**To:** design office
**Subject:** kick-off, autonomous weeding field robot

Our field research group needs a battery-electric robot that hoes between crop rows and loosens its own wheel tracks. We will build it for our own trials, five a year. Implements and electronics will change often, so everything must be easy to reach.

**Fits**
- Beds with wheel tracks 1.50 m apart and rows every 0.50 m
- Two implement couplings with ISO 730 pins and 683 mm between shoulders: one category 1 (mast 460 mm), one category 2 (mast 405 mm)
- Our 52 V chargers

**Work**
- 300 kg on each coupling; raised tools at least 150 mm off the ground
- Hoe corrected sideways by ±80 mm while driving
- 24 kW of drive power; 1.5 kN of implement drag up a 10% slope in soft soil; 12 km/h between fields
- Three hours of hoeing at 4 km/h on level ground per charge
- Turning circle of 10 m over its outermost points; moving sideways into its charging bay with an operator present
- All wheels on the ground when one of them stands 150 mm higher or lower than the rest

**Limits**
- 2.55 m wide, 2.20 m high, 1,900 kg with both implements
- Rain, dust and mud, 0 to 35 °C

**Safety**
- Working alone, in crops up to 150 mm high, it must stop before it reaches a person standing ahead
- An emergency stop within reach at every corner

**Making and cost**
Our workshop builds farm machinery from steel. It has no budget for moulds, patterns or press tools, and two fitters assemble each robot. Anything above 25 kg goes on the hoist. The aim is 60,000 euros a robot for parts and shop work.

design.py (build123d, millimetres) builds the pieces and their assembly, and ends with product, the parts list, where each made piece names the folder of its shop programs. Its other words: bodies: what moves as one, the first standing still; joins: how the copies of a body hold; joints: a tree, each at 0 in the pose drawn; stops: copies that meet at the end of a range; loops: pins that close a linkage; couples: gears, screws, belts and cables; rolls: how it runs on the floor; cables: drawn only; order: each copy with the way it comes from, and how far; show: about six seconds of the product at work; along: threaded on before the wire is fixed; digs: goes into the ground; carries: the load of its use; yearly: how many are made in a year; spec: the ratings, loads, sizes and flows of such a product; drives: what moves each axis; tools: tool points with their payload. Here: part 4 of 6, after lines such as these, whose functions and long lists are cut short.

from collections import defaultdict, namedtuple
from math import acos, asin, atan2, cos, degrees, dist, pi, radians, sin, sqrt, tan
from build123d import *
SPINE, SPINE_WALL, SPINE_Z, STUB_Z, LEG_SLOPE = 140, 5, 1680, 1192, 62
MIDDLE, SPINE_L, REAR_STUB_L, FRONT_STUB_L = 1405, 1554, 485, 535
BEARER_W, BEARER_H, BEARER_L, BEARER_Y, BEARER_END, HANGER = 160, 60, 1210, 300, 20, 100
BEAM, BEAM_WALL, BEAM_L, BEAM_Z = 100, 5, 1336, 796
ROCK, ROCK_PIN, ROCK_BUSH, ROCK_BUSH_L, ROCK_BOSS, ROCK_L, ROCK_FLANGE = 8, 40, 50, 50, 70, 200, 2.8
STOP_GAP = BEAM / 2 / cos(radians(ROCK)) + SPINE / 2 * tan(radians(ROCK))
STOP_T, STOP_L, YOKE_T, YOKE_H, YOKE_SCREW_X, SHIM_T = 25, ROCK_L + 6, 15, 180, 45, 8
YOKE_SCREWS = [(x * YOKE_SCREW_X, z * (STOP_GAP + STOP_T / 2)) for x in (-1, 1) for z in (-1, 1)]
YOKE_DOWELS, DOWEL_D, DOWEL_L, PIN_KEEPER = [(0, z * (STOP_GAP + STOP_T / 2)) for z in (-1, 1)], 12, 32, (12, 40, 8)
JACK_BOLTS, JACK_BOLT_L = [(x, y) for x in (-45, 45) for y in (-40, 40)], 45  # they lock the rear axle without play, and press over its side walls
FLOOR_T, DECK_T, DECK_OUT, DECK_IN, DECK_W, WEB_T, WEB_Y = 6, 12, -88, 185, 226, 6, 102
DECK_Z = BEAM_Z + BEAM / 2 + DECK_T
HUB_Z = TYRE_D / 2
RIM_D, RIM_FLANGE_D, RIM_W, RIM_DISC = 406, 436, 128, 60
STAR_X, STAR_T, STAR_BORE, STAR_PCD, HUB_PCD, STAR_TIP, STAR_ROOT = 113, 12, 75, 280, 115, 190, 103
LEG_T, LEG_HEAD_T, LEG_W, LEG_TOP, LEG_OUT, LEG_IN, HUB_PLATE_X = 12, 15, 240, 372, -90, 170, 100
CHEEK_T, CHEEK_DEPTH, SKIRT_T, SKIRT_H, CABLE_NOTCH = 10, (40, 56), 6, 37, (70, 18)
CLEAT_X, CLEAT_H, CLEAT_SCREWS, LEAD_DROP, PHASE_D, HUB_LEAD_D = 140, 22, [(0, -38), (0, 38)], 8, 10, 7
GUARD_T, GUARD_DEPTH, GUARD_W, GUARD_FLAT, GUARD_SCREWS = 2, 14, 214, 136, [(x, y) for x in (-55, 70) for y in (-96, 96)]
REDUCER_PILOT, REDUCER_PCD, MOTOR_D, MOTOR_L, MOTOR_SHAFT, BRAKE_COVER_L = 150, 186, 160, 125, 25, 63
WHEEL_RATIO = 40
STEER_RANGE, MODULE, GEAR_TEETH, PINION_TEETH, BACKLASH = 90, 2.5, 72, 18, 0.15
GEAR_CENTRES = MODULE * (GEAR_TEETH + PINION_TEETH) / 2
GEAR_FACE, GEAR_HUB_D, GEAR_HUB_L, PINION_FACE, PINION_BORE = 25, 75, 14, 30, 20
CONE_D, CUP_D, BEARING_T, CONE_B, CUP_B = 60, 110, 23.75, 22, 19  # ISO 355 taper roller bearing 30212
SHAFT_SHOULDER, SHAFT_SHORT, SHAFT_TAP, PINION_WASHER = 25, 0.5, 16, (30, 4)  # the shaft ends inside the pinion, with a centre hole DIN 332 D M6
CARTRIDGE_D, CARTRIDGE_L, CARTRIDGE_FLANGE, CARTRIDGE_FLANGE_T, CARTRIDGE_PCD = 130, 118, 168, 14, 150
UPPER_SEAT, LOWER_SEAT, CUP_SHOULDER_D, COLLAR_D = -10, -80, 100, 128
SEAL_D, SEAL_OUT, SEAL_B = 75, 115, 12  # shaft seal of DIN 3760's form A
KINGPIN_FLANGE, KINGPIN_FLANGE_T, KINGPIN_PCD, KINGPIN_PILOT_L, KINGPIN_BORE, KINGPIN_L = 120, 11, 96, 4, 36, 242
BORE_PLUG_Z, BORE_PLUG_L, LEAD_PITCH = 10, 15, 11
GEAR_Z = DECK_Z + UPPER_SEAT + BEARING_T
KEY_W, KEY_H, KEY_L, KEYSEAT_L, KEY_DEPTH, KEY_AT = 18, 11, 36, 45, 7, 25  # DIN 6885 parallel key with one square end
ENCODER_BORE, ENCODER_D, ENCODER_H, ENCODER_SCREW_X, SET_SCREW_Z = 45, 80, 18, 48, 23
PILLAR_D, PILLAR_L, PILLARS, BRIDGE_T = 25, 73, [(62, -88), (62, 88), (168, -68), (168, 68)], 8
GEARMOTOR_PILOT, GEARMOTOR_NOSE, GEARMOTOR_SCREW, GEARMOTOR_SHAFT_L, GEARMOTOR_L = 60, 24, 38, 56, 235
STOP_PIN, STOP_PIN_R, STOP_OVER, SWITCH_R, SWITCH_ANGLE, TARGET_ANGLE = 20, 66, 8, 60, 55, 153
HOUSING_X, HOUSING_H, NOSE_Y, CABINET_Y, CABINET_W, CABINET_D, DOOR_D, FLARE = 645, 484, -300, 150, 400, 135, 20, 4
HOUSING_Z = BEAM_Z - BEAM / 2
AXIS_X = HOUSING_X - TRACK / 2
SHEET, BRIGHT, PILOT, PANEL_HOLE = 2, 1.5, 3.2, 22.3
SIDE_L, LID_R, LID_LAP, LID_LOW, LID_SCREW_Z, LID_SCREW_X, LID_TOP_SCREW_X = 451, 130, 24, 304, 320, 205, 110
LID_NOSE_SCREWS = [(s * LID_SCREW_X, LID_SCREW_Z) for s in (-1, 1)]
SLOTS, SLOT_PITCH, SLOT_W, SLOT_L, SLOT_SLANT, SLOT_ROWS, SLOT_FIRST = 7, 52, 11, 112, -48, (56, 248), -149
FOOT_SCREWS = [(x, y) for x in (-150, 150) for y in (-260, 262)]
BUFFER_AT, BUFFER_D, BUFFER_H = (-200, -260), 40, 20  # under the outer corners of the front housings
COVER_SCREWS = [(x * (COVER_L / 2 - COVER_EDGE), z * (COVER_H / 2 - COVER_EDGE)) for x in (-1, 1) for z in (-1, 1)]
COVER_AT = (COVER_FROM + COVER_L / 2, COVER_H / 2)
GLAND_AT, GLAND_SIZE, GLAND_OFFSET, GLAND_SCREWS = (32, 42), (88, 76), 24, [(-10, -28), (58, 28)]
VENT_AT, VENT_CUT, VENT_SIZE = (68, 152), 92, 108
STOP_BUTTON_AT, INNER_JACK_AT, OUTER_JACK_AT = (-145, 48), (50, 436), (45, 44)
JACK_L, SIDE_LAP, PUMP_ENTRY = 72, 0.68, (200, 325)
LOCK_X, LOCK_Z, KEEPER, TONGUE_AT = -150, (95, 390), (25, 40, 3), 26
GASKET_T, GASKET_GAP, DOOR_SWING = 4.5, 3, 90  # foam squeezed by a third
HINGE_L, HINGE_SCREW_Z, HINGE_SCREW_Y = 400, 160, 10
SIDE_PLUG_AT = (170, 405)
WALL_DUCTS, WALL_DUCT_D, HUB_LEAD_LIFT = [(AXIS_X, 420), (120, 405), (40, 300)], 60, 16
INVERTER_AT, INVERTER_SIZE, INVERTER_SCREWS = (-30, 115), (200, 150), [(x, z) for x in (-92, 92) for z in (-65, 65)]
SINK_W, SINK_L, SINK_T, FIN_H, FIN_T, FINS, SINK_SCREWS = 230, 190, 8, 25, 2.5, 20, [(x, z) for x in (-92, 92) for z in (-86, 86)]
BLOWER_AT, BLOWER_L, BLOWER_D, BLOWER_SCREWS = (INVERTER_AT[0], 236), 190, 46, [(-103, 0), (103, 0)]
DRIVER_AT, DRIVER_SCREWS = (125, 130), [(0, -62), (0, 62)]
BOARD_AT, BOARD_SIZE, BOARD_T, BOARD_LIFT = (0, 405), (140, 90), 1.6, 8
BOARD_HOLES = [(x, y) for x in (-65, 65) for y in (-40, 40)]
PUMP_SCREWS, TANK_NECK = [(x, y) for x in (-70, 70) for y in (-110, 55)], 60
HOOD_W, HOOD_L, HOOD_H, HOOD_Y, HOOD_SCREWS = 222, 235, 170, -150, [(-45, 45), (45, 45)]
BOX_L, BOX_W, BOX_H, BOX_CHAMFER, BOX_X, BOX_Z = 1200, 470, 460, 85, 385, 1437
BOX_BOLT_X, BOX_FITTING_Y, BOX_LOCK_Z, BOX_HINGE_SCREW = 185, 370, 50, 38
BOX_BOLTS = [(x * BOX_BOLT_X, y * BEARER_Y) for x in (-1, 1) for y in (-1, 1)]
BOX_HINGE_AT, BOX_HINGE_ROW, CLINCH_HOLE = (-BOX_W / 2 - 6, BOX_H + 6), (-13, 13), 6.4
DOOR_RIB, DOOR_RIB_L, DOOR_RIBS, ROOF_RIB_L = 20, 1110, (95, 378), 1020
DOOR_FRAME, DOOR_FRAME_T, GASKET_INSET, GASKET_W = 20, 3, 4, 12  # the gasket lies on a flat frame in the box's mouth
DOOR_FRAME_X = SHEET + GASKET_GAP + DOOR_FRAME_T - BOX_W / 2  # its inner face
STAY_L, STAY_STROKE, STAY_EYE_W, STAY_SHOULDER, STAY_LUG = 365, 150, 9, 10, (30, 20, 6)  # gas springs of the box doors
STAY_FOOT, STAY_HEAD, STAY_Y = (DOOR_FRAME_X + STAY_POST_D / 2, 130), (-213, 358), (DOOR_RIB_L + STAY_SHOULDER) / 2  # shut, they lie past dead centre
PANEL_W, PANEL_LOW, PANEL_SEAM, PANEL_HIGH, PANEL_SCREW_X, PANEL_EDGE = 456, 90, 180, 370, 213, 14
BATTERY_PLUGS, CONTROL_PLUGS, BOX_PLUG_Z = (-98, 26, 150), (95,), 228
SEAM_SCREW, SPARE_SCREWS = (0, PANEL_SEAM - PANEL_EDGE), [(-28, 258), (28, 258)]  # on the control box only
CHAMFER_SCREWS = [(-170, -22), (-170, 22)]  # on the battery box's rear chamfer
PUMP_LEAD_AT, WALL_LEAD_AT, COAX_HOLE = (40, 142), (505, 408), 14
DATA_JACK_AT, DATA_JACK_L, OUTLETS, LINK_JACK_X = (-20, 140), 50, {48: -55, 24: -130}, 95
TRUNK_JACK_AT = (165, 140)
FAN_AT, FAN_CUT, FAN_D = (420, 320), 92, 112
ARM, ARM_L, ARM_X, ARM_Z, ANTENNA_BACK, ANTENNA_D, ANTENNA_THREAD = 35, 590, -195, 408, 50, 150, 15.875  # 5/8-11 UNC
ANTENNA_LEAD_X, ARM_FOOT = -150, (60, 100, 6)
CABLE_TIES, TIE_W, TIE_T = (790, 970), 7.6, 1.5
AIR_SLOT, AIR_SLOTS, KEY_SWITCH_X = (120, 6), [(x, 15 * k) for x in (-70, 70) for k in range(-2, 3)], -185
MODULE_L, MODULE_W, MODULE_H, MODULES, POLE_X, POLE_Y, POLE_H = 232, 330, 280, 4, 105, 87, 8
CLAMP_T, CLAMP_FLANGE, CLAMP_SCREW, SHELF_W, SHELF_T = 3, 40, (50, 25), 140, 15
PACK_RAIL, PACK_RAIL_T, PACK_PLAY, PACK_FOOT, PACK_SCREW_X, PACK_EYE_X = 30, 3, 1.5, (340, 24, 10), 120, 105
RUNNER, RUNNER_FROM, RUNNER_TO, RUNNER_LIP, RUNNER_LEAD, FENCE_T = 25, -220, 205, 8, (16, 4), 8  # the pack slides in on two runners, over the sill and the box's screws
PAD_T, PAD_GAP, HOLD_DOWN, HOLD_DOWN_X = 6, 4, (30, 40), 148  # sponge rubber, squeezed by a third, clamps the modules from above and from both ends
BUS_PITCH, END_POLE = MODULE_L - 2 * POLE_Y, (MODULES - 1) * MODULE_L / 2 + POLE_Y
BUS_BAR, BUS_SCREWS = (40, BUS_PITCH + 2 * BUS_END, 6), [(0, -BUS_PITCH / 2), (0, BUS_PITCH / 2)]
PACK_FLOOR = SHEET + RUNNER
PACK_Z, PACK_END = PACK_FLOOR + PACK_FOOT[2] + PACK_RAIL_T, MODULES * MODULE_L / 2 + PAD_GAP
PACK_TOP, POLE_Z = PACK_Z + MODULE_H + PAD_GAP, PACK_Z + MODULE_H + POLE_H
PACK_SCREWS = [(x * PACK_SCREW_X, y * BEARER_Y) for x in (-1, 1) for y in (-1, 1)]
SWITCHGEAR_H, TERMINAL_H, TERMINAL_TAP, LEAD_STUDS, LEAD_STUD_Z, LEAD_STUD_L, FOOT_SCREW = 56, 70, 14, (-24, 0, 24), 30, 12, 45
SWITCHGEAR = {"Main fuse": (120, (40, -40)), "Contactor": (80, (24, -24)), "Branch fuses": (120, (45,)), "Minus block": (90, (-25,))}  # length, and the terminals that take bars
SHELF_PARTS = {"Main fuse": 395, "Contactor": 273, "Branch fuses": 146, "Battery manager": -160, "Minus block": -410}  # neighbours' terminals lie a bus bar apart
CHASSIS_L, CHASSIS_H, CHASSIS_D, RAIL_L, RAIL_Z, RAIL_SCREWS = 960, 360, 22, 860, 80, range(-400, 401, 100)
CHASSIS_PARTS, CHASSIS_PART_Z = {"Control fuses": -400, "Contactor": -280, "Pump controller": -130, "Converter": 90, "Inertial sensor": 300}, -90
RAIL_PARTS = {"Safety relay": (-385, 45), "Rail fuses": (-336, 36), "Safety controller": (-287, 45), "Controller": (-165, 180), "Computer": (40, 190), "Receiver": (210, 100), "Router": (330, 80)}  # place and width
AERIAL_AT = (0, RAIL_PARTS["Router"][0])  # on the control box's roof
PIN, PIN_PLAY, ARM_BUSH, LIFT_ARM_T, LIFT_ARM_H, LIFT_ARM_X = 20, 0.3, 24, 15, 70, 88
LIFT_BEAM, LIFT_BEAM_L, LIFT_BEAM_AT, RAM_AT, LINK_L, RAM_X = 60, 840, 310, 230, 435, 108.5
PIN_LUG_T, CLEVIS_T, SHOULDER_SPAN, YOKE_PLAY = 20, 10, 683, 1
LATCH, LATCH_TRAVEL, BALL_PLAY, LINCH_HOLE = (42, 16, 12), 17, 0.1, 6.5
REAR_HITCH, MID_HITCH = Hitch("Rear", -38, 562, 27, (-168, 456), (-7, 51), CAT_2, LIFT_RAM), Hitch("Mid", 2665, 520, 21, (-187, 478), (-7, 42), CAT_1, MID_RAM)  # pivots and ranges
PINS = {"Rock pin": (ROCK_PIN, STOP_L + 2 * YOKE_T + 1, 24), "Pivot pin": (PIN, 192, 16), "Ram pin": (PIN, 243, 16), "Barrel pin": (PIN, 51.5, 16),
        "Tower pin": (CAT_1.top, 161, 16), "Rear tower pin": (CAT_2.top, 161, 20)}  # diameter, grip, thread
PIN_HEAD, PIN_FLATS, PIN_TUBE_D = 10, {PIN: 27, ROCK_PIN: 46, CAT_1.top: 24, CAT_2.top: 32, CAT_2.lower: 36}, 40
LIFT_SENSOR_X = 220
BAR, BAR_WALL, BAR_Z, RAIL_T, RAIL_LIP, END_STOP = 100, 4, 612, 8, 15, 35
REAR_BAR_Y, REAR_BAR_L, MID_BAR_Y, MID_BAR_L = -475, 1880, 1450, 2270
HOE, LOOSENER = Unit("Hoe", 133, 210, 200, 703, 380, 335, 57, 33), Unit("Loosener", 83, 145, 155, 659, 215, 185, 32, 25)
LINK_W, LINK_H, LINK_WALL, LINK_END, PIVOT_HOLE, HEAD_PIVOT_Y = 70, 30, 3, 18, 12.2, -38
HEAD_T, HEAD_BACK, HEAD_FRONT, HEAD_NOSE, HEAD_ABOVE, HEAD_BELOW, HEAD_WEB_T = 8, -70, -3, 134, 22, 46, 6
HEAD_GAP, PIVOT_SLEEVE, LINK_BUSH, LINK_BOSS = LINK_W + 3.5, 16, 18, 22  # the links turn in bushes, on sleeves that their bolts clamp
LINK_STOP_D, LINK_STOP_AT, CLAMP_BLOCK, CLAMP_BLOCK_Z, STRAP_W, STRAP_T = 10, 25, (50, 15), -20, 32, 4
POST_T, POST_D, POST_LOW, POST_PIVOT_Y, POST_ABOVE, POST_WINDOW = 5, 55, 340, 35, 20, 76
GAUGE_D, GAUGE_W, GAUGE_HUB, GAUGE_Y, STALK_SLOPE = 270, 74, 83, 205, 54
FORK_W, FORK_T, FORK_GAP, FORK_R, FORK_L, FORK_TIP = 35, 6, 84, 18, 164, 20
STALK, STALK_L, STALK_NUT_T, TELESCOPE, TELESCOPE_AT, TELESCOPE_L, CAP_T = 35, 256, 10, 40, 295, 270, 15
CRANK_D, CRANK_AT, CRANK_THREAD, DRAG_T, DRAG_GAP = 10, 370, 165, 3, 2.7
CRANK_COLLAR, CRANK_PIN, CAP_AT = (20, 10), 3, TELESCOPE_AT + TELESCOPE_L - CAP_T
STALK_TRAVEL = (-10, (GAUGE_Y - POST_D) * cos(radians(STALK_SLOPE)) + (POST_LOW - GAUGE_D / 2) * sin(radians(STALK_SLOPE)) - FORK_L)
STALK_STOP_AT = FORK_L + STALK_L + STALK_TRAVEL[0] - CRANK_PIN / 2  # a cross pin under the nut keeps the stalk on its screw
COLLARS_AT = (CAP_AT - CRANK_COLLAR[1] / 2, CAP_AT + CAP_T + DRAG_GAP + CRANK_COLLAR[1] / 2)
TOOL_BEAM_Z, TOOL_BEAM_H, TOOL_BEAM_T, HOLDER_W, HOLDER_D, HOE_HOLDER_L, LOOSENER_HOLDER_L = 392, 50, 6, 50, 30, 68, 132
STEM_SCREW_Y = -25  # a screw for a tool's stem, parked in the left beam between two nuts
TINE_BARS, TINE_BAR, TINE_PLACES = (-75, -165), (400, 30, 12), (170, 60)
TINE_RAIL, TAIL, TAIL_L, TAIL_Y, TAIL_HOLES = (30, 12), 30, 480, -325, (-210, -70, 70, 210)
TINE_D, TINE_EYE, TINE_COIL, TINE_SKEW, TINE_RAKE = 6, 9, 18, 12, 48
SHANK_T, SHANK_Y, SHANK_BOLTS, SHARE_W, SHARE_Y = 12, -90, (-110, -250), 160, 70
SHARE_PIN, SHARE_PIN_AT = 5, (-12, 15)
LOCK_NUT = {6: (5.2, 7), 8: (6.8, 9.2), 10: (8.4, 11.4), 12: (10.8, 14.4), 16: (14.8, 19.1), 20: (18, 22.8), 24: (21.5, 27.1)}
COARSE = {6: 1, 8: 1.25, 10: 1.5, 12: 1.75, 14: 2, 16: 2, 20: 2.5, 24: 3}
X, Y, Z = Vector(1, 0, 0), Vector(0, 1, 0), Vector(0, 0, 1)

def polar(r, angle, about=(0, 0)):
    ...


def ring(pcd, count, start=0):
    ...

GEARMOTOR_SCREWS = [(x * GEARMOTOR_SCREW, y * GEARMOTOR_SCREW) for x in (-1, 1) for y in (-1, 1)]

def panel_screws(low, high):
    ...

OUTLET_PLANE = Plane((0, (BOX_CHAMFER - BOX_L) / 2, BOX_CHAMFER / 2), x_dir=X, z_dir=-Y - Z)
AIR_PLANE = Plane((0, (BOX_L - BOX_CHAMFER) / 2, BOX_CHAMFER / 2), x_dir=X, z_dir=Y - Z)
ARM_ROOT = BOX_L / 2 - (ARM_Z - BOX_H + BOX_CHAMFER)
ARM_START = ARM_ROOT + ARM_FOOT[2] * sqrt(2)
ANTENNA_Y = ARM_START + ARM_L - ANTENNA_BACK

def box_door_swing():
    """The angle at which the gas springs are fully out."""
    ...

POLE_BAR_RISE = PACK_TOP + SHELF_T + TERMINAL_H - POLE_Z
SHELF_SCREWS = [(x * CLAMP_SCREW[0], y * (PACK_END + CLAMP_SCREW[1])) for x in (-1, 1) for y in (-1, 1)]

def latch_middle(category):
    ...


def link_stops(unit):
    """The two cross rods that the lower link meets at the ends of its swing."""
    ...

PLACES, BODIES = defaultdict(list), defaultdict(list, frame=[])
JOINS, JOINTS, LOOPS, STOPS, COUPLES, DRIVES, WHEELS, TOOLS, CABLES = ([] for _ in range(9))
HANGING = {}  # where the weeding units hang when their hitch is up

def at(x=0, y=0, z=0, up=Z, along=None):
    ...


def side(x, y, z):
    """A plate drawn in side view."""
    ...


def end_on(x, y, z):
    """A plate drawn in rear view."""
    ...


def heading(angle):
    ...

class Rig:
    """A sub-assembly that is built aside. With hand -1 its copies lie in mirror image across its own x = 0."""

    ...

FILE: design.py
def build_leg(corner):
    """The steered leg with its kingpin, hub reducer and traction motor."""
    name = corner.name
    leg = corner.aside("leg", Pos(AXIS_X, 0, HUB_Z - HOUSING_Z), f"{name} leg")
    wheel, rotor = leg.moved(body=f"{name} wheel"), leg.moved(body=f"{name} rotor")
    head = leg.put("Leg head", at(z=LEG_TOP))
    plate = leg.put("Hub plate", side(HUB_PLATE_X + LEG_T / 2, 0, 0), -Z, even="z", weld=head)
    cheeks = [leg.put("Leg cheek", end_on(0, s * (LEG_W - CHEEK_T) / 2, 0), Y * s, even="z", weld=[head, plate]) for s in (-1, 1)]
    leg.put("Leg skirt", side(LEG_OUT + SKIRT_T / 2, 0, LEG_TOP), -X, even="z", weld=[head, *cheeks])
    kingpin = leg.put("Kingpin", at(z=LEG_TOP + LEG_HEAD_T))
    leg.screws("Cap screw M10x25", at(z=LEG_TOP, up=-Z), ring(KINGPIN_PCD, 6, 30))
    leg.put("Bore plug", at(z=LEG_TOP + LEG_HEAD_T + BORE_PLUG_Z), -Z, 50, press=kingpin)
    leg.put("Lead cleat", at(CLEAT_X, 0, LEG_TOP, -Z), travel=40)
    leg.screws("Cap screw M6x35", at(CLEAT_X, 0, LEG_TOP - CLEAT_H, -Z), CLEAT_SCREWS, 50)
    leg.put("Lead guard", at(z=LEG_TOP), -Z, 60)
    leg.screws("Cap screw M6x12", at(z=LEG_TOP - GUARD_T, up=-Z), GUARD_SCREWS)
    out, inward = at(HUB_PLATE_X, up=-X, along=Z), at(HUB_PLATE_X + LEG_T, up=X, along=Z)
    leg.put("Reducer case", out)
    hub, sun = wheel.put("Reducer hub", out, together=True), rotor.put("Reducer sun", out, together=True)
    leg.screws("Cap screw M12x30", inward, ring(REDUCER_PCD, 4))
    leg.put("Motor case", inward)
    stator, shaft = leg.put("Motor stator", inward * Pos(0, 0, MOTOR_L / 2 - 40), together=True), rotor.put("Motor rotor", inward, together=True)  # keyed into the sun
    leg.put("Motor bearing", [inward, inward * Pos(0, 0, MOTOR_L - 15)], together=True)
    for rig, piece, z in ((leg, "Brake body", 0), (rotor, "Brake disc", 0.2), (leg, "Motor encoder", 42), (leg, "Brake cover", 0)):
        rig.put(piece, inward * Pos(0, 0, MOTOR_L + z), together=True)
    leg.screws("Cap screw M12x40", inward * Pos(0, 0, 12), ring(REDUCER_PCD, 4, 45), 220)
    leg.joint(f"{name} steering", corner.body, leg.body, (0, 0, DECK_Z + UPPER_SEAT - HUB_Z), Z, range=[-STEER_RANGE, STEER_RANGE])
    leg.joint(wheel.body, leg.body, wheel.body, (-30, 0, 0), X * -leg.way(X)[0])
    leg.joint(rotor.body, leg.body, rotor.body, (HUB_PLATE_X + LEG_T, 0, 0), X * -leg.way(X)[0])
    COUPLES.append({"follows": rotor.body, "drive": wheel.body, "ratio": WHEEL_RATIO, "between": [sun, hub], "unit": True})
    DRIVES.append({"joint": wheel.body, "by": [stator, shaft], "rated": 460, "peak": 900, "speed": 702, "brake": True})  # 12.2 N m x 40 x 0.95; 15 km/h
    return leg, kingpin


def build_steering(corner):
    """Cartridge, leg, spur pair, gear motor, sensors and wheel of one corner."""
    name, deck = corner.name, Pos(AXIS_X, 0, DECK_Z - HOUSING_Z)
    fixed, turning, pinion_rig = corner.moved(deck), corner.moved(deck, f"{name} leg"), corner.moved(deck, f"{name} pinion")
    bearings = fixed.aside("cartridge")
    cartridge = bearings.put("Cartridge", at())
    bearings.put("Bearing cup", [at(z=UPPER_SEAT), at(z=LOWER_SEAT, up=-Z)], press=cartridge)
    leg, kingpin = build_leg(corner)
    bearings.moved(body=leg.body).put("Bearing cone", at(z=LOWER_SEAT, up=-Z), press=kingpin)
    bearings.put("Kingpin seal", at(z=-CARTRIDGE_L), -Z, press=cartridge)
    fixed.take(bearings, Z * 150)
    fixed.screws("Cap screw M8x25", at(z=CARTRIDGE_FLANGE_T), ring(CARTRIDGE_PCD, 6, 30))
    corner.take(leg, -Z * 260)
    turning.put("Bearing cone", at(z=UPPER_SEAT))
    z = GEAR_Z - DECK_Z
    turning.put("Key", at(CONE_D / 2 - KEY_DEPTH, 0, z + KEY_AT), X, 15)
    fixed.put("Kingpin seal", at(z=CARTRIDGE_FLANGE_T + SEAL_B, up=-Z), Z, press=cartridge)
    gear = turning.put("Steering gear", at(z=z + GEAR_HUB_L))
    turning.put("Ring nut", at(z=z + GEAR_HUB_L + GEAR_FACE))
    turning.put("Stop pin", at(-STOP_PIN_R, 0, z + GEAR_HUB_L + 3), press=gear)
    fixed.screws("Pillar", at(), PILLARS)
    bridge = fixed.aside("bridge")
    top = at(z=PILLAR_L + BRIDGE_T)
    bridge.put("Bridge", at(z=PILLAR_L))
    motor = bridge.put("Steering motor", top * Pos(GEAR_CENTRES, 0), even="x")
    shaft = bridge.moved(body=pinion_rig.body).put("Steering shaft", top * Pos(GEAR_CENTRES, 0) * Rot(0, 0, 180 / PINION_TEETH), together=True)
    bridge.screws("Cap screw M6x20", top * Pos(GEAR_CENTRES, 0, 10), GEARMOTOR_SCREWS, 250)
    shaft_end = bridge.moved(top * Pos(GEAR_CENTRES, 0, -GEARMOTOR_SHAFT_L) * Rot(0, 0, 180 / PINION_TEETH), pinion_rig.body)
    pinion = shaft_end.put("Steering pinion", at(), -Z)  # pushed over the key by hand; the end screw clamps it to the shoulder
    shaft_end.put("Pinion washer", at(up=-Z), travel=20)
    shaft_end.put("Cap screw M6x16", at(z=-PINION_WASHER[1], up=-Z), travel=30)
    for piece in ("Limit switch", "Switch nut"):
        bridge.screws(piece, top, [polar(SWITCH_R, a) for a in (-SWITCH_ANGLE, SWITCH_ANGLE)], 50)
    fixed.take(bridge, Z * 120)
    fixed.screws("Cap screw M8x100", top, PILLARS, 120)
    fixed.put("Steering encoder", top)
    turning.put("Encoder hub", top * Pos(0, 0, 1), together=True)
    turning.put("Set screw", top * at(-ENCODER_BORE / 2 - 6, 0, SET_SCREW_Z + 1, -X), travel=20)
    fixed.screws("Cap screw M4x10", top * Pos(0, 0, 3), [(-ENCODER_SCREW_X, 0), (ENCODER_SCREW_X, 0)])
    fixed.joint(pinion_rig.body, corner.body, pinion_rig.body, (GEAR_CENTRES, 0, PILLAR_L + 20), Z)
    COUPLES.append({"follows": pinion_rig.body, "drive": f"{name} steering", "ratio": -GEAR_TEETH / PINION_TEETH, "between": [pinion, gear]})
    DRIVES.append({"joint": f"{name} steering", "by": [motor, shaft], "rated": 250, "peak": 500, "speed": 87, "brake": True})  # 1.4 N m x 52 x 4 x 0.86
    wheel = corner.moved(at(AXIS_X, 0, HUB_Z - HOUSING_Z, -X, Z), f"{name} wheel")
    built = wheel.aside("wheel")
    built.put("Rim", at())
    tyre = Rig(built.name, built.body, Pos(wheel.spot(0, 0, 0)), steps=built.steps).put("Tyre", at(up=-X, along=Z), together=True)  # all treads point the same way
    built.screws("Wheel spacer", at(z=RIM_DISC), ring(STAR_PCD, 6))
    built.put("Wheel star", at(z=STAR_X))
    built.screws("Bolt M14x80", at(z=STAR_X + STAR_T), ring(STAR_PCD, 6), 100)
    wheel.take(built, Z * 260)
    wheel.screws("Bolt M12x30", at(z=STAR_X + STAR_T), ring(HUB_PCD, 4, 45))
    WHEELS.append([wheel.body, tyre])


def panel_face(s, lift=0):
    """The middle plane of the inner (1) or outer (-1) side panel, or a plane lifted off its outside."""
    along = Vector(s * sin(radians(FLARE)), -cos(radians(FLARE)), 0)
    return at(s * (CABINET_W - SHEET) / 2, CABINET_Y - 0.07, 0, along.cross(Z), along) * Pos(0, 0, -s * lift)


def build_housing(corner, top_fitting):
    """The green housing with its cabinet, electrics, covers and lid."""
    hand = "Left" if corner.hand > 0 else "Right"
    entry = {None: "Pump grommet", "Radio dome": "Data grommet"}.get(top_fitting)  # the pump's and the dome's leads come in through the inner panel
    shell = corner.aside("housing")
    cabinet = shell.put(f"{hand} cabinet", at(y=CABINET_Y), even="x")
    panels = [shell.put(piece, panel_face(s), X * s, even="z", weld=cabinet) for piece, s in (("Outer panel", -1), ("Pump panel" if entry else "Inner panel", 1))]
    grille = shell.put(f"{hand} grille", at(), -Y, even="x", weld=panels)
    door_y = CABINET_Y + CABINET_D + DOOR_D
    lock_z = [HOUSING_H / 2 + s * (LOCK_Z[1] - LOCK_Z[0]) / 2 for s in (-1, 1)]
    keepers = shell.put("Keeper", [end_on(SHEET + (KEEPER[0] - CABINET_W) / 2, door_y - SHEET - TONGUE_AT + KEEPER[2] / 2, z) for z in lock_z], Y, weld=cabinet)
    if top_fitting is None:
        shell.put("Pump tray", at(z=HOUSING_H - 4), even="x", weld=panels)
    if entry:
        shell.put(entry, panel_face(1, SHEET / 2) * at(*PUMP_ENTRY, up=-Z), travel=20, snap=panels[1])
    for piece, ducts in (("Lead gland", WALL_DUCTS[:1]), ("Duct grommet", WALL_DUCTS[1:])):  # the fan's air leaves by the two open ducts and the grille
        shell.put(piece, [at(x, CABINET_Y + SHEET, z, Y) for x, z in ducts], even="x", snap=cabinet)
    shell.put("Reflector", at(0, NOSE_Y + SHEET, SLOT_ROWS[0], Y), travel=60, glue=grille)
    wall = at(0, CABINET_Y + SHEET, 0, Y, -X)
    shell.put("Heat sink", at(INVERTER_AT[0], CABINET_Y, INVERTER_AT[1], along=-X), -Y, 60, even="x")
    inverter = wall * Pos(-INVERTER_AT[0], INVERTER_AT[1])
    shell.screws("Cap screw M4x10", inverter, SINK_SCREWS, 150)
    shell.put("Inverter", inverter * Pos(0, 0, -SHEET), even="x")  # on thermal paste
    shell.screws("Cap screw M4x12", inverter * Pos(0, 0, 4 - SHEET), INVERTER_SCREWS, 150)
    for piece, face, screws in (("Blower", end_on(BLOWER_AT[0], CABINET_Y, BLOWER_AT[1]), BLOWER_SCREWS), ("Steering driver", wall * Pos(-DRIVER_AT[0], DRIVER_AT[1]), DRIVER_SCREWS)):
        shell.put(piece, face, even="x")
        shell.screws("Sheet screw", face * Pos(0, 0, 3), screws, 150)
    board = wall * Pos(*BOARD_AT, -SHEET)
    shell.put("Standoff", [board * Pos(*p) for p in BOARD_HOLES], -Y, 20, press=cabinet)  # clinched into the sheet
    shell.put("Corner board", board * Pos(0, 0, BOARD_LIFT), even="x")
    shell.screws("Cap screw M3x6", board * Pos(0, 0, BOARD_LIFT + BOARD_T), BOARD_HOLES, 150)
    shell.put("Filter vent", at(-CABINET_W / 2, CABINET_Y + VENT_AT[0], VENT_AT[1], -X, -Y), even="x", snap=cabinet)
    for s, (y, z) in ((-1, OUTER_JACK_AT), (1, INNER_JACK_AT)):
        shell.fitting("Signal jack", at(s * CABINET_W / 2, CABINET_Y + y, z, X * s), SHEET)
    shell.fitting("Stop button", at(STOP_BUTTON_AT[0], CABINET_Y + STOP_BUTTON_AT[1], HOUSING_H), SHEET, then=Y * 150)
    shell.plug(panel_face(1, SHEET / 2) * at(*SIDE_PLUG_AT, up=-Z, along=-Y), panels[1])
    shell.put("Gland plate", panel_face(-1, SHEET / 2 + 2.5) * Pos(*GLAND_AT), even="z")
    shell.screws("Sheet screw", panel_face(-1, SHEET / 2 + 5) * Pos(*GLAND_AT), GLAND_SCREWS)
    corner.take(shell, Z * 500)
    corner.screws("Cap screw M6x10", at(z=SHEET), FOOT_SCREWS[::2], 500)
    corner.screws("Cap screw M6x10", at(z=SHEET), FOOT_SCREWS[1::2], 25, Y * 80)
    corner.put("Side cover", panel_face(-1, (SHEET + BRIGHT) / 2) * Pos(*COVER_AT), even="z")
    corner.screws("Sheet screw", panel_face(-1, SHEET / 2 + BRIGHT) * Pos(*COVER_AT), COVER_SCREWS)
    lid, top = corner.aside("lid"), at(z=HOUSING_H + BRIGHT)
    lid.put("Lid" if top_fitting else "Pump lid", at(), even="x")
    if top_fitting:
        lid.fitting(top_fitting, top, BRIGHT)
    corner.take(lid, Z * 220)
    corner.screws("Sheet screw", top, [(s * LID_TOP_SCREW_X, CABINET_Y + LID_LAP - 10) for s in (-1, 1)])
    corner.screws("Sheet screw", end_on(0, NOSE_Y - BRIGHT, 0), LID_NOSE_SCREWS)
    door = corner.aside("door", body=f"{corner.name} door")
    leaf = door.put("Cabinet door", at(0, door_y, HOUSING_H, -Z) * (Pos(0, 0, HOUSING_H) if corner.hand < 0 else Pos()), even="z")
    door.put("Door gasket", at(0, CABINET_Y + CABINET_D, HOUSING_H / 2, Y), -Y, 30, glue=leaf)
    unlocked = door.locks("Door", [at(LOCK_X, door_y, z, Y, -X) for z in lock_z], keepers)
    corner.take(door, X * 15, Y * 60)
    hinge = side(CABINET_W / 2, CABINET_Y + CABINET_D, HOUSING_H / 2)
    swinging = corner.moved(body=door.body)
    corner.put("Door hinge", hinge * Rot(0, 0, 180), Y, 60)
    swinging.put("Door hinge flap", hinge, together=True)
    for rig, u in ((corner, -1), (swinging, 1)):
        rig.screws("Sheet screw", hinge * Pos(0, 0, 1.5), [(u * HINGE_SCREW_Y, v * HINGE_SCREW_Z) for v in (-1, 1)])
    corner.joint(door.body, corner.body, door.body, (hinge * Pos(0, 0, 3)).position, -Z * corner.hand, range=[0, DOOR_SWING], after=unlocked, holds_by="hand")
    if top_fitting is None:
        pack = corner.put("Power pack", top, even="x")
        corner.put("Oil tank", top, even="x", together=True, press=pack)
        corner.screws("Cap screw M8x16", top * Pos(0, 0, 6), PUMP_SCREWS, 190)
        hood = corner.aside("hood", top)
        hood.put("Hood end", end_on(0, HOOD_Y - BRIGHT / 2, 0), even="x", weld=hood.put("Pump hood", at(), even="x"))
        corner.take(hood, Z * 200)
        corner.screws("Cap screw M6x10", top * Pos(0, 0, HOOD_H + BRIGHT), HOOD_SCREWS)


def build_axle(robot, end, y, turn, body, top_fittings):
    axle = robot.aside(f"{end} axle", Pos(0, y, BEAM_Z), body)
    beam = axle.put("Axle beam", side(0, 0, 0))
    rock_boss = axle.put("Rock boss", at(y=-ROCK_L / 2, up=Y), travel=ROCK_L, weld=beam)
    if body == "frame":
        for s in (-1, 1):
            axle.put("Lock shim", at(z=s * (BEAM + SHIM_T) / 2), Z * s, weld=beam)
    corners = [Rig(f"{end} {name}", body, Pos(s * HOUSING_X, y, HOUSING_Z) * Rot(0, 0, turn), s if turn else -s, steps=axle.steps) for name, s in (("left", -1), ("right", 1))]
    for corner in corners:
        floor = corner.put("Floor plate", at(z=-FLOOR_T / 2), -Z, even="z", weld=beam)
        webs = corner.put("Deck web", [end_on(AXIS_X + (DECK_IN + DECK_OUT) / 2, s * WEB_Y, BEAM / 2) for s in (-1, 1)], Z, weld=floor)
        corner.put("Deck", at(AXIS_X, 0, DECK_Z - HOUSING_Z), weld=[beam, *webs])
    axle.put("Rock bush", [at(y=s * ROCK_L / 2, up=Y * s) for s in (-1, 1)], press=rock_boss)
    for corner, fitting in zip(corners, top_fittings):
        build_steering(corner)
        build_housing(corner, fitting)
        if end == "front":
            corner.put("Buffer", at(*BUFFER_AT, -FLOOR_T, -Z), travel=15)
    robot.take(axle, Y * 420)
    tower = robot.moved(Pos(0, y, BEAM_Z))
    yoke = tower.aside(f"{end} yoke", end_on(0, (STOP_L + YOKE_T) / 2, 0))
    plate = yoke.put("Bolted yoke", at())
    yoke.put("Pin keeper", at((PIN_FLATS[ROCK_PIN] + PIN_KEEPER[0] + 1) / 2, 0, -(YOKE_T + PIN_KEEPER[2]) / 2), -Z, weld=plate)
    tower.take(yoke, Y * 200)
    tower.screws("Cap screw M12x35", at(y=STOP_L / 2 + YOKE_T, up=Y), YOKE_SCREWS, 200)
    tower.pin("Rock pin", at(up=Y))
    if body == "frame":
        for s in (-1, 1):
            tower.screws("Jam nut M16", at(z=s * (STOP_GAP + STOP_T), up=Z * s), JACK_BOLTS)
            tower.screws("Bolt M16x45", at(z=s * (BEAM / 2 + SHIM_T + JACK_BOLT_L), up=Z * s), JACK_BOLTS, 50)
    return corners


def build_box(robot, name, hand, plugs, lower_panel):
    """An overhead box: shell, what it holds, end panels and door."""
    mount = Rig(name.lower(), "frame", Pos(-hand * BOX_X, MIDDLE, BOX_Z), hand, steps=robot.steps)
    box, wall_x = mount.aside("box"), BOX_W / 2 - SHEET
    tub = box.put(f"{name} tub", at(), even="x")
    frame = box.put("Door frame", side(DOOR_FRAME_X - DOOR_FRAME_T / 2, 0, 0), Z, 250, even="z", weld=tub)
    keepers = box.put("Box keeper", [at(TONGUE_AT - KEEPER[2] / 2 - wall_x, s * BOX_FITTING_Y, SHEET + KEEPER[0] / 2, X, Z) for s in (-1, 1)], Z, 250, weld=tub)
    posts = [at(STAY_FOOT[0], s * (STAY_Y + STAY_SHOULDER / 2), STAY_FOOT[1], -Y * s) for s in (-1, 1)]
    box.put("Stay post", posts, weld=[tub, frame])
    wall = box.put("Box wall", side(wall_x + SHEET / 2, 0, 0), even="z", weld=tub)
    if name == "Control":
        box.put("Chassis plate", at(wall_x - CHASSIS_D, 0, BOX_H / 2), -X, 500, weld=wall)
    top, hinge_rows = box.aside("roof"), [s * BOX_FITTING_Y + y for s in (-1, 1) for y in BOX_HINGE_ROW]
    box_roof = top.put(f"{name} roof", at(), even="x", weld=[tub, wall, frame])
    top.put("Roof rib", at(DOOR_FRAME_X + DOOR_RIB / 2, -ROOF_RIB_L / 2, BOX_H - SHEET - DOOR_RIB / 2, Y), -Z, 250, weld=box_roof)
    top.put("Clinch nut", [at(BOX_HINGE_SCREW - BOX_W / 2, y, BOX_H - SHEET, -Z) for y in hinge_rows], travel=20, press=box_roof)
    box.take(top, Z * 250)
    if name == "Battery":
        foot = box.put("Antenna foot", at(ARM_X, ARM_ROOT, ARM_Z, heading(45)) * Pos(0, 0, ARM_FOOT[2] / 2), weld=box_roof)
        box.put("Antenna arm", at(ARM_X, ARM_START, ARM_Z, Y), weld=foot)
        box.put("Coax grommet", at(ANTENNA_LEAD_X, ARM_ROOT, ARM_Z, heading(45)), travel=8, snap=box_roof)
    box.put("Coax grommet", at(BOX_W / 2, *WALL_LEAD_AT, X), travel=20, snap=wall)
    mount.take(box, -X * 500)
    fill_battery_box(mount) if name == "Battery" else fill_control_box(mount)
    mount.fitting("Signal jack", Location(OUTLET_PLANE) * Pos(LINK_JACK_X, 0), SHEET)
    mount.fitting("Key switch", Location(AIR_PLANE) * Pos(KEY_SWITCH_X, 0), SHEET)  # on and off at the battery, unmanned or attended at the controls
    panels = []
    for piece, low, high in ((f"{name} panel", PANEL_SEAM, PANEL_HIGH), (lower_panel, PANEL_LOW, PANEL_SEAM)):
        panels.append(mount.put(piece, end_on(0, -(BOX_L + SHEET) / 2, 0), travel=40, even="z"))
        mount.screws("Sheet screw", BOX_END, panel_screws(low, high))
    for x in plugs:
        mount.plug(BOX_END * Pos(x, BOX_PLUG_Z), panels[0])
    if name == "Control":
        mount.screws("Sheet screw", BOX_END, [SEAM_SCREW, *SPARE_SCREWS])
        mount.put("Pump grommet", BOX_END * Pos(*PUMP_LEAD_AT), travel=20, snap=panels[1])
        for piece, place in (("Signal jack", TRUNK_JACK_AT), ("Data jack", DATA_JACK_AT)):
            mount.fitting(piece, BOX_END * Pos(*place) * Rot(0, 0, 180), SHEET)
    door = mount.aside("door", body=f"{mount.name} door")
    leaf = door.put("Box door", side(-wall_x - SHEET / 2, 0, 0), even="z")
    ribs = door.put("Door rib", [at(DOOR_RIB / 2 - wall_x, (DOOR_RIB - DOOR_RIB_L) / 2, z, Y) for z in DOOR_RIBS], X, 40, even="x", weld=leaf)
    door.put("Stay lug", [end_on(STAY_LUG[0] / 2 - wall_x, s * (DOOR_RIB_L - STAY_LUG[2]) / 2, STAY_HEAD[1]) for s in (-1, 1)], X, 40, weld=[leaf, ribs[1]])
    door.put("Clinch nut", [at(-wall_x, y, BOX_H - BOX_HINGE_SCREW, X) for y in hinge_rows], travel=20, press=leaf)
    door.put("Box fan", at(-BOX_W / 2, *FAN_AT, -X), snap=leaf)
    door.put("Box gasket", side(GASKET_T / 2 - wall_x, 0, 0), X, 40, even="z", glue=leaf)
    unlocked = door.locks("Box", [at(-BOX_W / 2, s * BOX_FITTING_Y, BOX_LOCK_Z, -X, -Z) for s in (-1, 1)], keepers)
    for s, end in ((-1, "rear"), (1, "front")):
        foot, head = (Vector(x, s * STAY_Y, z) for x, z in (STAY_FOOT, STAY_HEAD))
        along, left = (head - foot).normalized(), STAY_L - (head - foot).length
        barrel, rod = (door.moved(body=f"{door.body} {end} stay {part}") for part in ("tube", "rod"))
        stay = [barrel.put("Stay tube", at(*head, Y * s, along), X, 40), rod.put("Stay rod", at(*foot, Y * s, along), together=True)]
        door.put("Stay screw", at(*(head + Y * s * STAY_SHOULDER / 2), Y * s), travel=25)
        mount.joint(rod.body, "frame", rod.body, foot, Y)
        mount.joint(barrel.body, rod.body, barrel.body, head - along * STAY_STROKE, along, "slide", range=[left - STAY_STROKE, left])
        LOOPS.append({"between": [barrel.body, door.body], "at": mount.point(*head), "axis": [0, 1, 0]})
    mount.take(door, Z * 13, -X * 60)
    ajar = {copy: mount.way(-X * 300) for body in BODIES if body.startswith(door.body) and "stay" not in body for copy in BODIES[body]}
    mount.put("Stay screw", [place * Pos(0, 0, STAY_SHOULDER) for place in posts], travel=25, then=-X * 120)
    for step in mount.steps[-2:]:
        step["aside"] = ajar  # the door is held open for these
    for s in (-1, 1):
        hinge = at(-BOX_W / 2, s * BOX_FITTING_Y, BOX_H)
        mount.put("Box hinge", hinge, -X)
        mount.moved(body=door.body).put("Box hinge flap", hinge, together=True)
        mount.screws("Hinge screw", hinge * Pos(BOX_HINGE_SCREW, 0, 4), [(0, y) for y in BOX_HINGE_ROW])
        mount.moved(body=door.body).screws("Hinge screw", hinge * at(-4, 0, -BOX_HINGE_SCREW, -X), [(y, 0) for y in BOX_HINGE_ROW])
    mount.joint(door.body, "frame", door.body, (BOX_HINGE_AT[0], BOX_FITTING_Y, BOX_HINGE_AT[1]), Y * hand, range=[0, box_door_swing()], after=unlocked, holds_by=stay)  # open, the springs give 32 N m against the door's 25
    STOPS.append({"joint": door.body, "at": box_door_swing(), "between": stay})
    return mount

def fill_battery_box(box):
    """The pack is built on the bench and hoisted by its eyes onto a lift table. From there it is pushed along the greased runners, with about 300 N, and it is drawn out by the same eyes."""
    for s, end in ((-1, "rear"), (1, "front")):
        track = box.aside(f"{end} runner", Pos(0, s * BEARER_Y, SHEET))
        runner = track.put("Pack runner", at())
        track.put("Runner fence", end_on(0, s * (RUNNER + FENCE_T) / 2, RUNNER / 2 + RUNNER_LIP), Y * s, weld=runner)
        box.take(track, Z * 30, -X * 450)
    box.screws("Cap screw M10x25", at(z=-4, up=-Z), BOX_BOLTS, BEARER_H + 40)
    pack, rows = box.aside("pack"), [(k - (MODULES - 1) / 2) * MODULE_L for k in range(MODULES)]
    rail_places = [at(s * (MODULE_W / 2 + PACK_PLAY + PACK_RAIL_T), 0, PACK_Z - PACK_RAIL_T, Y * s, -X * s) for s in (-1, 1)]
    first = pack.put("Battery rail", rail_places[0], Z)
    feet = pack.put("Pack foot", [at(0, s * BEARER_Y, PACK_FLOOR + PACK_FOOT[2] / 2) for s in (-1, 1)], -Z, weld=first)
    rails = [first, pack.put("Battery rail", rail_places[1], Z, weld=feet)]
    for s in (-1, 1):
        clamp = pack.put("Battery clamp", at(0, s * PACK_END, PACK_FLOOR, along=X * s), Y * s, weld=rails)
        pack.put("End pad", at(0, s * (PACK_END - PAD_T / 2), PACK_Z + MODULE_H / 2, -Y * s), glue=clamp)
    modules = [pack.put("Battery module", at(0, y, PACK_Z), travel=MODULE_H + 20) for y in sorted(rows, key=abs, reverse=True)]
    pack.put("Top pad", [at(x, 0, PACK_Z + MODULE_H + PAD_T / 2) for x in (-HOLD_DOWN_X, 0, HOLD_DOWN_X)], glue=modules)

    def link_up(place):
        bar = pack.put("Bus bar", place)
        pack.screws("Cap screw M8x16", place * Pos(0, 0, BUS_BAR[2]), BUS_SCREWS)
        pack.put("Bus cover", place, snap=bar)

    for y in rows[1:]:
        link_up(at(POLE_X, y - MODULE_L / 2, POLE_Z))
    pack.bolts("Eye bolt", "Lock nut M8", at(z=PACK_TOP), [(u * PACK_EYE_X, v * (PACK_END + CLAMP_SCREW[1])) for u in (-1, 1) for v in (-1, 1)], CLAMP_T)
    for s in (-1, 1):
        pack.put("Hold down", end_on(s * HOLD_DOWN_X, 0, PACK_TOP + HOLD_DOWN[1] / 2), Z)
        pack.bolts("Cap screw M8x20", "Lock nut M8", at(s * HOLD_DOWN_X, 0, PACK_TOP + 3), [(0, v * (PACK_END + CLAMP_SCREW[1])) for v in (-1, 1)], 3 + CLAMP_T, HOLD_DOWN[1])
    shelf = pack.aside("shelf", Pos(0, 0, PACK_TOP))
    shelf.put("Battery shelf", at())
    for piece, y in SHELF_PARTS.items():
        shelf.put(piece, at(0, y, SHELF_T))
        shelf.screws("Sheet screw", at(0, y, SHELF_T + 3), [(-FOOT_SCREW, 0), (FOOT_SCREW, 0)], 90)
    pack.take(shelf, Z * 60)
    pack.bolts("Cap screw M6x30", "Lock nut M6", at(z=PACK_TOP + SHELF_T), SHELF_SCREWS, SHELF_T + CLAMP_T)
    for y in (-END_POLE, END_POLE):
        pack.put("Pole bar", at(0, y, POLE_Z))
        pack.screws("Cap screw M8x16", at(0, y, POLE_Z + BUS_BAR[2]), [(POLE_X, 0), (0, 0, POLE_BAR_RISE)])
    for piece in ("Contactor", "Main fuse"):
        link_up(at(0, SHELF_PARTS[piece] + SWITCHGEAR[piece][1][1] - BUS_PITCH / 2, POLE_Z + POLE_BAR_RISE))
    box.take(pack, -X * 450)
    box.screws("Cap screw M8x40", at(z=-4, up=-Z), PACK_SCREWS, BEARER_H + 50)
    box.screws("Sheet screw", Location(OUTLET_PLANE), CHAMFER_SCREWS)
    box.put("Cable tie", [at(ARM_X, y, ARM_Z, Y) for y in CABLE_TIES], travel=ARM_L, tie="Antenna arm-1")
    box.put("Antenna sleeve", at(ARM_X, ANTENNA_Y, ARM_Z - ARM / 2 + 2), Y)
    box.put("Antenna", at(ARM_X, ANTENNA_Y, ARM_Z + ARM / 2))
    box.put("Antenna bolt", at(ARM_X, ANTENNA_Y, ARM_Z - ARM / 2, -Z))


def fill_control_box(box):
    box.bolts("Cap screw M10x25", "Lock nut M10", at(z=-4, up=-Z), BOX_BOLTS, 4 + SHEET, BEARER_H)
    box.fitting("Mobile aerial", at(*AERIAL_AT, BOX_H), SHEET)
    face = at(BOX_W / 2 - SHEET - CHASSIS_D, 0, BOX_H / 2, -X, Z)
    rail = box.put("Mounting rail", face * Pos(RAIL_Z, 0), travel=460)
    box.screws("Sheet screw", face * Pos(RAIL_Z, 0, 1), [(0, y) for y in RAIL_SCREWS])
    for piece, (y, _) in RAIL_PARTS.items():
        box.put(piece, face * Pos(RAIL_Z, y), travel=460, snap=rail)
    for piece, y in CHASSIS_PARTS.items():
        box.put(piece, face * Pos(CHASSIS_PART_Z, y), travel=460, even="x")
        box.screws("Sheet screw", face * Pos(CHASSIS_PART_Z, y, 3), [(-FOOT_SCREW, 0), (FOOT_SCREW, 0)], 90)
    for volts, x in OUTLETS.items():
        box.fitting(f"Outlet {volts} V", Location(OUTLET_PLANE) * Pos(x, 0) * Rot(0, 0, 180), SHEET)


def hook_x(category):
    return (SHOULDER_SPAN + category.ball_w + 1) / 2


def lug_x(category):
    return (category.top_w + YOKE_PLAY + CLEVIS_T) / 2


def hitch_point(hitch, s):
    """The head of an implement's left (-1) or right (1) lower pin, or of its top pin (0)."""
    hooks, mid = Pos(0, *polar(LINK_L, 180 + hitch.droop, (hitch.y, hitch.z))), hitch is MID_HITCH
    if s:
        return hooks * at(s * (SHOULDER_SPAN / 2 - (PIN_LUG_T if mid else CLEVIS_T)), up=-X * s, along=Z)
    return hooks * at(lug_x(hitch.category) + CLEVIS_T / 2, 0, hitch.category.mast, X, heading(50 if mid else 90))


def fit_top_link(robot, hitch):
    fixed, link = robot.moved(Pos(0, hitch.y, hitch.z + hitch.category.mast)), f"{hitch.name.lower()} top link"
    spacer, tower_pin = ("Link sleeve", "Tower pin") if hitch is MID_HITCH else ("Rear link sleeve", "Rear tower pin")
    fixed.put(spacer, [at(s * SPINE / 2, up=-X * s) for s in (-1, 1)], Y, 340)
    fixed.moved(body=link).put(f"{hitch.name} top link", Rot(hitch.droop, 0, 0), -Y, 300)
    fixed.pin(tower_pin, at(up=-X))
    fixed.joint(link, "frame", link, (0, 0, 0), -X)


def build_hitch(robot, hitch):
    """Lift frame with its hooks, and two cylinders."""
    end, name, category = hitch.name, hitch.name.lower(), hitch.category
    fixed = Rig(name, "frame", Pos(0, hitch.y, hitch.z), steps=robot.steps)
    arms = fixed.aside("lift frame", Rot(hitch.droop, 0, 0), f"{name} lift frame")
    beam = arms.put("Lift beam", side(-LIFT_BEAM_L / 2, -LIFT_BEAM_AT, 0))
    plates = arms.put("Lift arm", [side(s * LIFT_ARM_X, 0, 0) for s in (-1, 1)], Y, weld=beam)
    arms.put("Ram tube", side(0, -RAM_AT, 0), -Z, weld=plates)
    for s, hand in ((-1, "left"), (1, "right")):
        latch = arms.moved(side(s * hook_x(category), -LINK_L, 0), f"{name} {hand} latch")
        latch.moved(body=arms.body).put(f"{end} hook", at(), -X, weld=beam)
        latch.put(f"{end} hook latch", at(), together=True)
        latch.joint(latch.body, arms.body, latch.body, (*latch_middle(category), 0), X, "slide", range=[0, LATCH_TRAVEL])
    for s, plate in zip((-1, 1), plates):
        arms.put("Arm bush", side(s * LIFT_ARM_X - LIFT_ARM_T / 2, 0, 0), X * s, 40, press=plate)
    face = at(LIFT_SENSOR_X, LIFT_BEAM / 2 - LIFT_BEAM_AT, 0, Y)
    arms.put("Inertial sensor", face, travel=40)
    arms.screws("Cap screw M4x10", face * Pos(0, 0, 3), [(-FOOT_SCREW, 0), (FOOT_SCREW, 0)])
    fixed.take(arms, -Z * 160)
    fixed.pin("Pivot pin", at(up=-X))
    fixed.joint(f"{name} lift", "frame", arms.body, (0, 0, 0), -X, range=list(hitch.lift))
    top, low = Vector(0, *hitch.ram_top), heading(180 + hitch.droop) * RAM_AT
    along, out = (low - top).normalized(), (low - top).length - hitch.ram.closed
    kind = "Mid lift" if hitch is MID_HITCH else "Lift"
    for s, hand in ((-1, "left"), (1, "right")):
        barrel, rod, x = f"{name} {hand} barrel", f"{name} {hand} rod", X * (s * RAM_X)
        pair = [fixed.moved(body=barrel).put(f"{kind} barrel", at(*(top + x), along.cross(X), along), X * s, 70),
                fixed.moved(body=rod).put(f"{kind} rod", at(*(low + x), along.cross(X), along), together=True)]
        fixed.pin("Barrel pin", at(*(top + X * s * (SPINE + PINS["Barrel pin"][1]) / 2), X * s))
        fixed.joint(barrel, "frame", barrel, top + x, X)
        fixed.joint(rod, barrel, rod, top + x + along * (hitch.ram.closed - 60), along, "slide", range=[-out, hitch.ram.stroke - out])
        LOOPS.append({"between": [rod, arms.body], "at": fixed.point(*(low + x)), "axis": [1, 0, 0]})
    DRIVES.append({"joint": f"{name} lift", "by": pair, "rated": 2800, "peak": 4500, "speed": 16, "brake": True})  # two 40/25 cylinders pulling at 110 and 160 bar; they hold on seat valves, and float when lowered
    TOOLS.append({"on": beam, "at": arms.point(0, -LINK_L, 0), "payload_kg": 300})
    fixed.moved(body=arms.body).pin("Ram pin", at(*low, -X))
    fixed.pin_screw(side(0, 0, 0))
    fixed.moved(Rot(hitch.droop, 0, 0), arms.body).pin_screw(side(0, -RAM_AT, 0))


def couple(robot, implement, hitch, *moves):
    """The implement's balls drop into the hooks, past their latches; then it is pinned to the top link."""
    end, name, category = hitch.name, hitch.name.lower(), hitch.category
    hooks = Pos(0, *polar(LINK_L, 180 + hitch.droop, (hitch.y, hitch.z)))
    pins = robot.moved(hooks, implement.body)
    if hitch is MID_HITCH:
        fit_top_link(robot, hitch)
    for number, s in enumerate((-1, 1), 1):
        ball, head = hooks * side(s * hook_x(category), 0, 0), hitch_point(hitch, s)
        if hitch is MID_HITCH:
            implement.put("Mid ball", ball, X * s, 80)
            implement.linch_pin("Mid lower pin", head, f"Mid lower pin-{number}")
        else:
            implement.put("Rear ball", ball, -Z, 80)
            implement.hitch_pin("Rear lower pin", head)
    pushed = {f"{end} hook latch-{k}": robot.way(heading(hitch.droop) * LATCH_TRAVEL) for k in (1, 2)}
    robot.take(implement, heading(90 + hitch.droop) * (category.ball + 16), *moves, aside=pushed)
    if hitch is REAR_HITCH:
        fit_top_link(robot, hitch)
    robot.moved(body=implement.body).hitch_pin(f"{end} top pin", hitch_point(hitch, 0))
    pins.joint(f"{name} hooks", f"{name} lift frame", implement.body, (hook_x(category), 0, 0), X)
    LOOPS.append({"between": [f"{name} top link", implement.body], "at": pins.point(0, 0, category.mast), "axis": [1, 0, 0]})


def build_unit(bar, unit, number, x, y):
    """A weeding unit: head, parallelogram, post with gauge wheel and depth crank, and tines."""
    name, kind = f"{unit.name.lower()} {number}", unit.name
    head = bar.aside(name, Pos(x, y, BAR_Z))
    cheek_x = (HEAD_GAP + HEAD_T) / 2
    web = head.put(f"{kind} web", end_on(0, HEAD_FRONT - HEAD_WEB_T / 2, unit.head_top / 2 + 15))
    cheeks = [head.put(f"{kind} cheek", side(s * cheek_x, 0, 0), X * s, weld=web) for s in (-1, 1)]
    head.put("Clamp block", at(0, BAR / 2, CLAMP_BLOCK_Z), -Z, weld=cheeks)
    stops = head.put("Link stop", [side(0, *p) for p in link_stops(unit)], weld=cheeks)
    droop = degrees(asin((BAR_Z + unit.head_top - unit.post_pivot) / unit.link))
    reach = HEAD_PIVOT_Y - unit.link * cos(radians(droop))
    carrier = head.aside("carrier", Pos(0, reach - POST_PIVOT_Y, -BAR_Z), f"{name} carrier")
    slant = at(0, GAUGE_Y, GAUGE_D / 2, heading(180 - STALK_SLOPE))
    upright = carrier.put(f"{kind} post", at(z=POST_LOW))
    telescope = carrier.put("Telescope", slant * Pos(0, 0, TELESCOPE_AT), weld=upright)
    beams = carrier.put(f"{kind} beam", [side(s * (HOLDER_W + TOOL_BEAM_T) / 2, -unit.beam / 2, TOOL_BEAM_Z - TOOL_BEAM_H / 2) for s in (-1, 1)], -Y, weld=upright)
    carrier.put(f"{kind} holder", at(0, HOLDER_D / 2 - unit.beam, TOOL_BEAM_Z, -Z), weld=beams)
    bars = carrier.put("Tine bar", [at(0, v, TOOL_BEAM_Z + TINE_BAR[2] / 2) for v in TINE_BARS], X, 260, weld=beams)
    tine_z = TOOL_BEAM_Z + TINE_BAR[2]
    rail = carrier.put("Tine rail", at(0, (TINE_BARS[0] + TAIL_Y) / 2, tine_z + TINE_RAIL[1] / 2), -Y, 280, weld=bars)
    carrier.put("Tail bar", side(0, TAIL_Y, tine_z + TINE_RAIL[1]), Z, weld=rail)
    screw = carrier.aside("crank", slant, f"{name} crank")
    crank = screw.put("Crank", at(z=CRANK_AT))

    def collar(z):
        screw.put("Crank pin", side(-CRANK_COLLAR[0] / 2, 0, z), travel=30, press=[crank, screw.put("Crank collar", at(z=z), -Z, 230)])

    collar(COLLARS_AT[1])
    drag = screw.put("Drag washer", at(z=CAP_AT + CAP_T + DRAG_GAP - DRAG_T), -Z, 230)
    cap = screw.moved(body=carrier.body).put("Telescope cap", at(z=CAP_AT), -Z, 230)
    collar(COLLARS_AT[0])
    carrier.take(screw, heading(180 - STALK_SLOPE) * 220)
    carrier.put("Cap screw M6x10", [slant * at(s * TELESCOPE / 2, 0, CAP_AT + CAP_T / 2, X * s) for s in (-1, 1)], travel=20)
    stalk = carrier.aside("stalk", slant, f"{name} stalk")
    fork = stalk.put("Fork", at())
    stem = stalk.put("Wheel stalk", at(z=FORK_L), weld=fork)
    nut = stalk.put("Stalk nut", at(z=FORK_L + STALK_L), weld=stem)
    carrier.take(stalk, heading(180 - STALK_SLOPE) * -220)
    end_pin = carrier.moved(slant, screw.body).put("Crank pin", side(-CRANK_COLLAR[0] / 2, 0, STALK_STOP_AT), travel=40, press=crank)
    wheel = carrier.moved(slant, f"{name} wheel")
    wheel.put(f"{kind} rim", at(up=X), -Z, 170)
    WHEELS.append([wheel.body, wheel.put(f"{kind} tyre", at(up=X), together=True)])
    carrier.moved(body=stalk.body).bolts("Pivot bolt", "Lock nut M12", slant * at(-FORK_GAP / 2 - FORK_T, up=-X), [(0, 0)], FORK_GAP + 2 * FORK_T)
    tines = [(s * u, v) for u, v in zip(TINE_PLACES, TINE_BARS) for s in (-1, 1)]
    for u, v in tines[::-1]:
        carrier.put("Tine", at(u, v, tine_z), X * (u / abs(u)), 300)
    carrier.screws("Tine bolt", at(z=tine_z + TINE_D), tines)
    stem_screw = at(-HOLDER_W / 2 - TOOL_BEAM_T, STEM_SCREW_Y, TOOL_BEAM_Z - TOOL_BEAM_H / 2, -X)
    carrier.put("Jam nut", stem_screw, travel=30)
    carrier.put("Bolt M12x35", stem_screw * Pos(0, 0, LOCK_NUT[12][0]), travel=50)
    carrier.put("Lock nut M12", stem_screw * at(z=-TOOL_BEAM_T, up=-Z), travel=22, then=-Z * 50)
    if unit is HOE:
        shank_x = (SHANK_T - HOLDER_W) / 2
        shank = carrier.put("Hoe shank", side(shank_x, SHANK_Y, 0), -Z)
        carrier.screws("Bolt M10x20", at(-HOLDER_W / 2 - TOOL_BEAM_T, 0, TOOL_BEAM_Z - TOOL_BEAM_H / 2, -X), [(v, 0) for v in SHANK_BOLTS])
        share = carrier.put("Hoe share", at(shank_x, SHANK_Y + SHARE_Y, 0), Y, 40, press=shank)
        carrier.put("Share pin", side(shank_x - 10, SHANK_Y + SHARE_Y + SHARE_PIN_AT[0], SHARE_PIN_AT[1]), travel=30, press=[shank, share])
    heights = (unit.head_top, unit.head_top - unit.spread)
    links = []
    for which, z in zip(("upper", "lower"), heights):
        arm = head.aside(f"{which} link", at(0, HEAD_PIVOT_Y, z, heading(180 + droop)), f"{name} {which} link")
        links.append(arm.put(f"{kind} link", at()))
        for body, along in ((head.body, 0), (carrier.body, unit.link)):
            eye = arm.put("Link boss", side(0, 0, along), travel=90, weld=links[-1])
            arm.put("Link bush", [at(s * LINK_W / 2, 0, along, X * s) for s in (-1, 1)], travel=30, press=eye)
            arm.moved(body=body).put("Pivot sleeve", side(-HEAD_GAP / 2, 0, along), travel=90)
        head.take(arm, heading(180 + droop) * 150)
    head.put(f"{kind} strap", side(-cheek_x - (HEAD_T + STRAP_T) / 2, HEAD_PIVOT_Y, unit.head_top), -X)
    head.bolts("Pivot bolt", "Lock nut M12", at(-HEAD_GAP / 2 - HEAD_T - STRAP_T, HEAD_PIVOT_Y, 0, -X, Z), [(z, 0) for z in heights], HEAD_GAP + 2 * HEAD_T + STRAP_T)
    head.take(carrier, -Y * 80)
    head.moved(body=carrier.body).bolts("Post bolt", "Lock nut M12", at(-HEAD_GAP / 2 - POST_T, reach, unit.post_pivot - BAR_Z, -X, Z), [(0, 0), (-unit.spread, 0)], HEAD_GAP + 2 * POST_T)
    bar.take(head, X * (x / abs(x)) * (MID_BAR_L / 2 + 250 - abs(x)))
    bar.put("Jam nut", at(x, y + BAR / 2, BAR_Z + CLAMP_BLOCK_Z - CLAMP_BLOCK[1] / 2, -Z), travel=50)
    bar.put("Bolt M12x35", at(x, y + BAR / 2, BAR_Z - RAIL_T - 35, -Z), travel=60)
    feed = -COARSE[CRANK_D] / 360
    screw.joint(screw.body, carrier.body, screw.body, (0, 0, CAP_AT + CAP_T / 2), Z, range=[v / feed for v in STALK_TRAVEL[::-1]], holds_by=[drag, cap],
                after={f"{name} float": 10})
    stalk.joint(f"{name} depth", carrier.body, stalk.body, (0, 0, TELESCOPE_AT + 60), Z, "slide", range=list(STALK_TRAVEL))
    STOPS.append({"joint": screw.body, "at": STALK_TRAVEL[0] / feed, "between": [nut, end_pin]})
    COUPLES.append({"follows": f"{name} depth", "drive": screw.body, "ratio": feed, "between": [nut, crank]})
    HANGING[f"{name} float"] = droop - unit.down
    head.joint(f"{name} float", bar.body, f"{name} lower link", (0, HEAD_PIVOT_Y, heights[1]), -X, range=[droop - unit.down, droop + unit.up], holds_by="load")
    head.joint(f"{name} post", f"{name} lower link", carrier.body, (0, reach, unit.post_pivot - unit.spread - BAR_Z), X)
    head.joint(f"{name} upper link", bar.body, f"{name} upper link", (0, HEAD_PIVOT_Y, heights[0]), -X)
    wheel.joint(wheel.body, stalk.body, wheel.body, (0, 0, 0), -X)
    LOOPS.append({"between": [f"{name} upper link", carrier.body], "at": head.point(0, reach, unit.post_pivot - BAR_Z), "axis": [1, 0, 0]})
    STOPS.extend({"joint": f"{name} float", "at": angle, "between": [links[1], stop]} for angle, stop in zip((droop - unit.down, droop + unit.up), stops))


def build_toolbar(rig, end, y, length):
    bar = rig.put(f"{end} toolbar", side(-length / 2, y + BAR / 2, BAR_Z + BAR / 2))
    rig.put(f"{end} rail", at(0, y + BAR / 2, BAR_Z - RAIL_T / 2), -Z, weld=bar)
    return bar


def fit_end_stops(rig, y, length):
    nut = LOCK_NUT[12][0]
    for s in (-1, 1):
        top = at(s * (length / 2 - END_STOP), y + BAR / 2, BAR_Z + BAR)
        rig.put("Jam nut", top, travel=30)
        rig.bolts("Bolt M12x35", "Lock nut M12", top * Pos(0, 0, nut), [(0, 0)], nut + BAR_WALL)
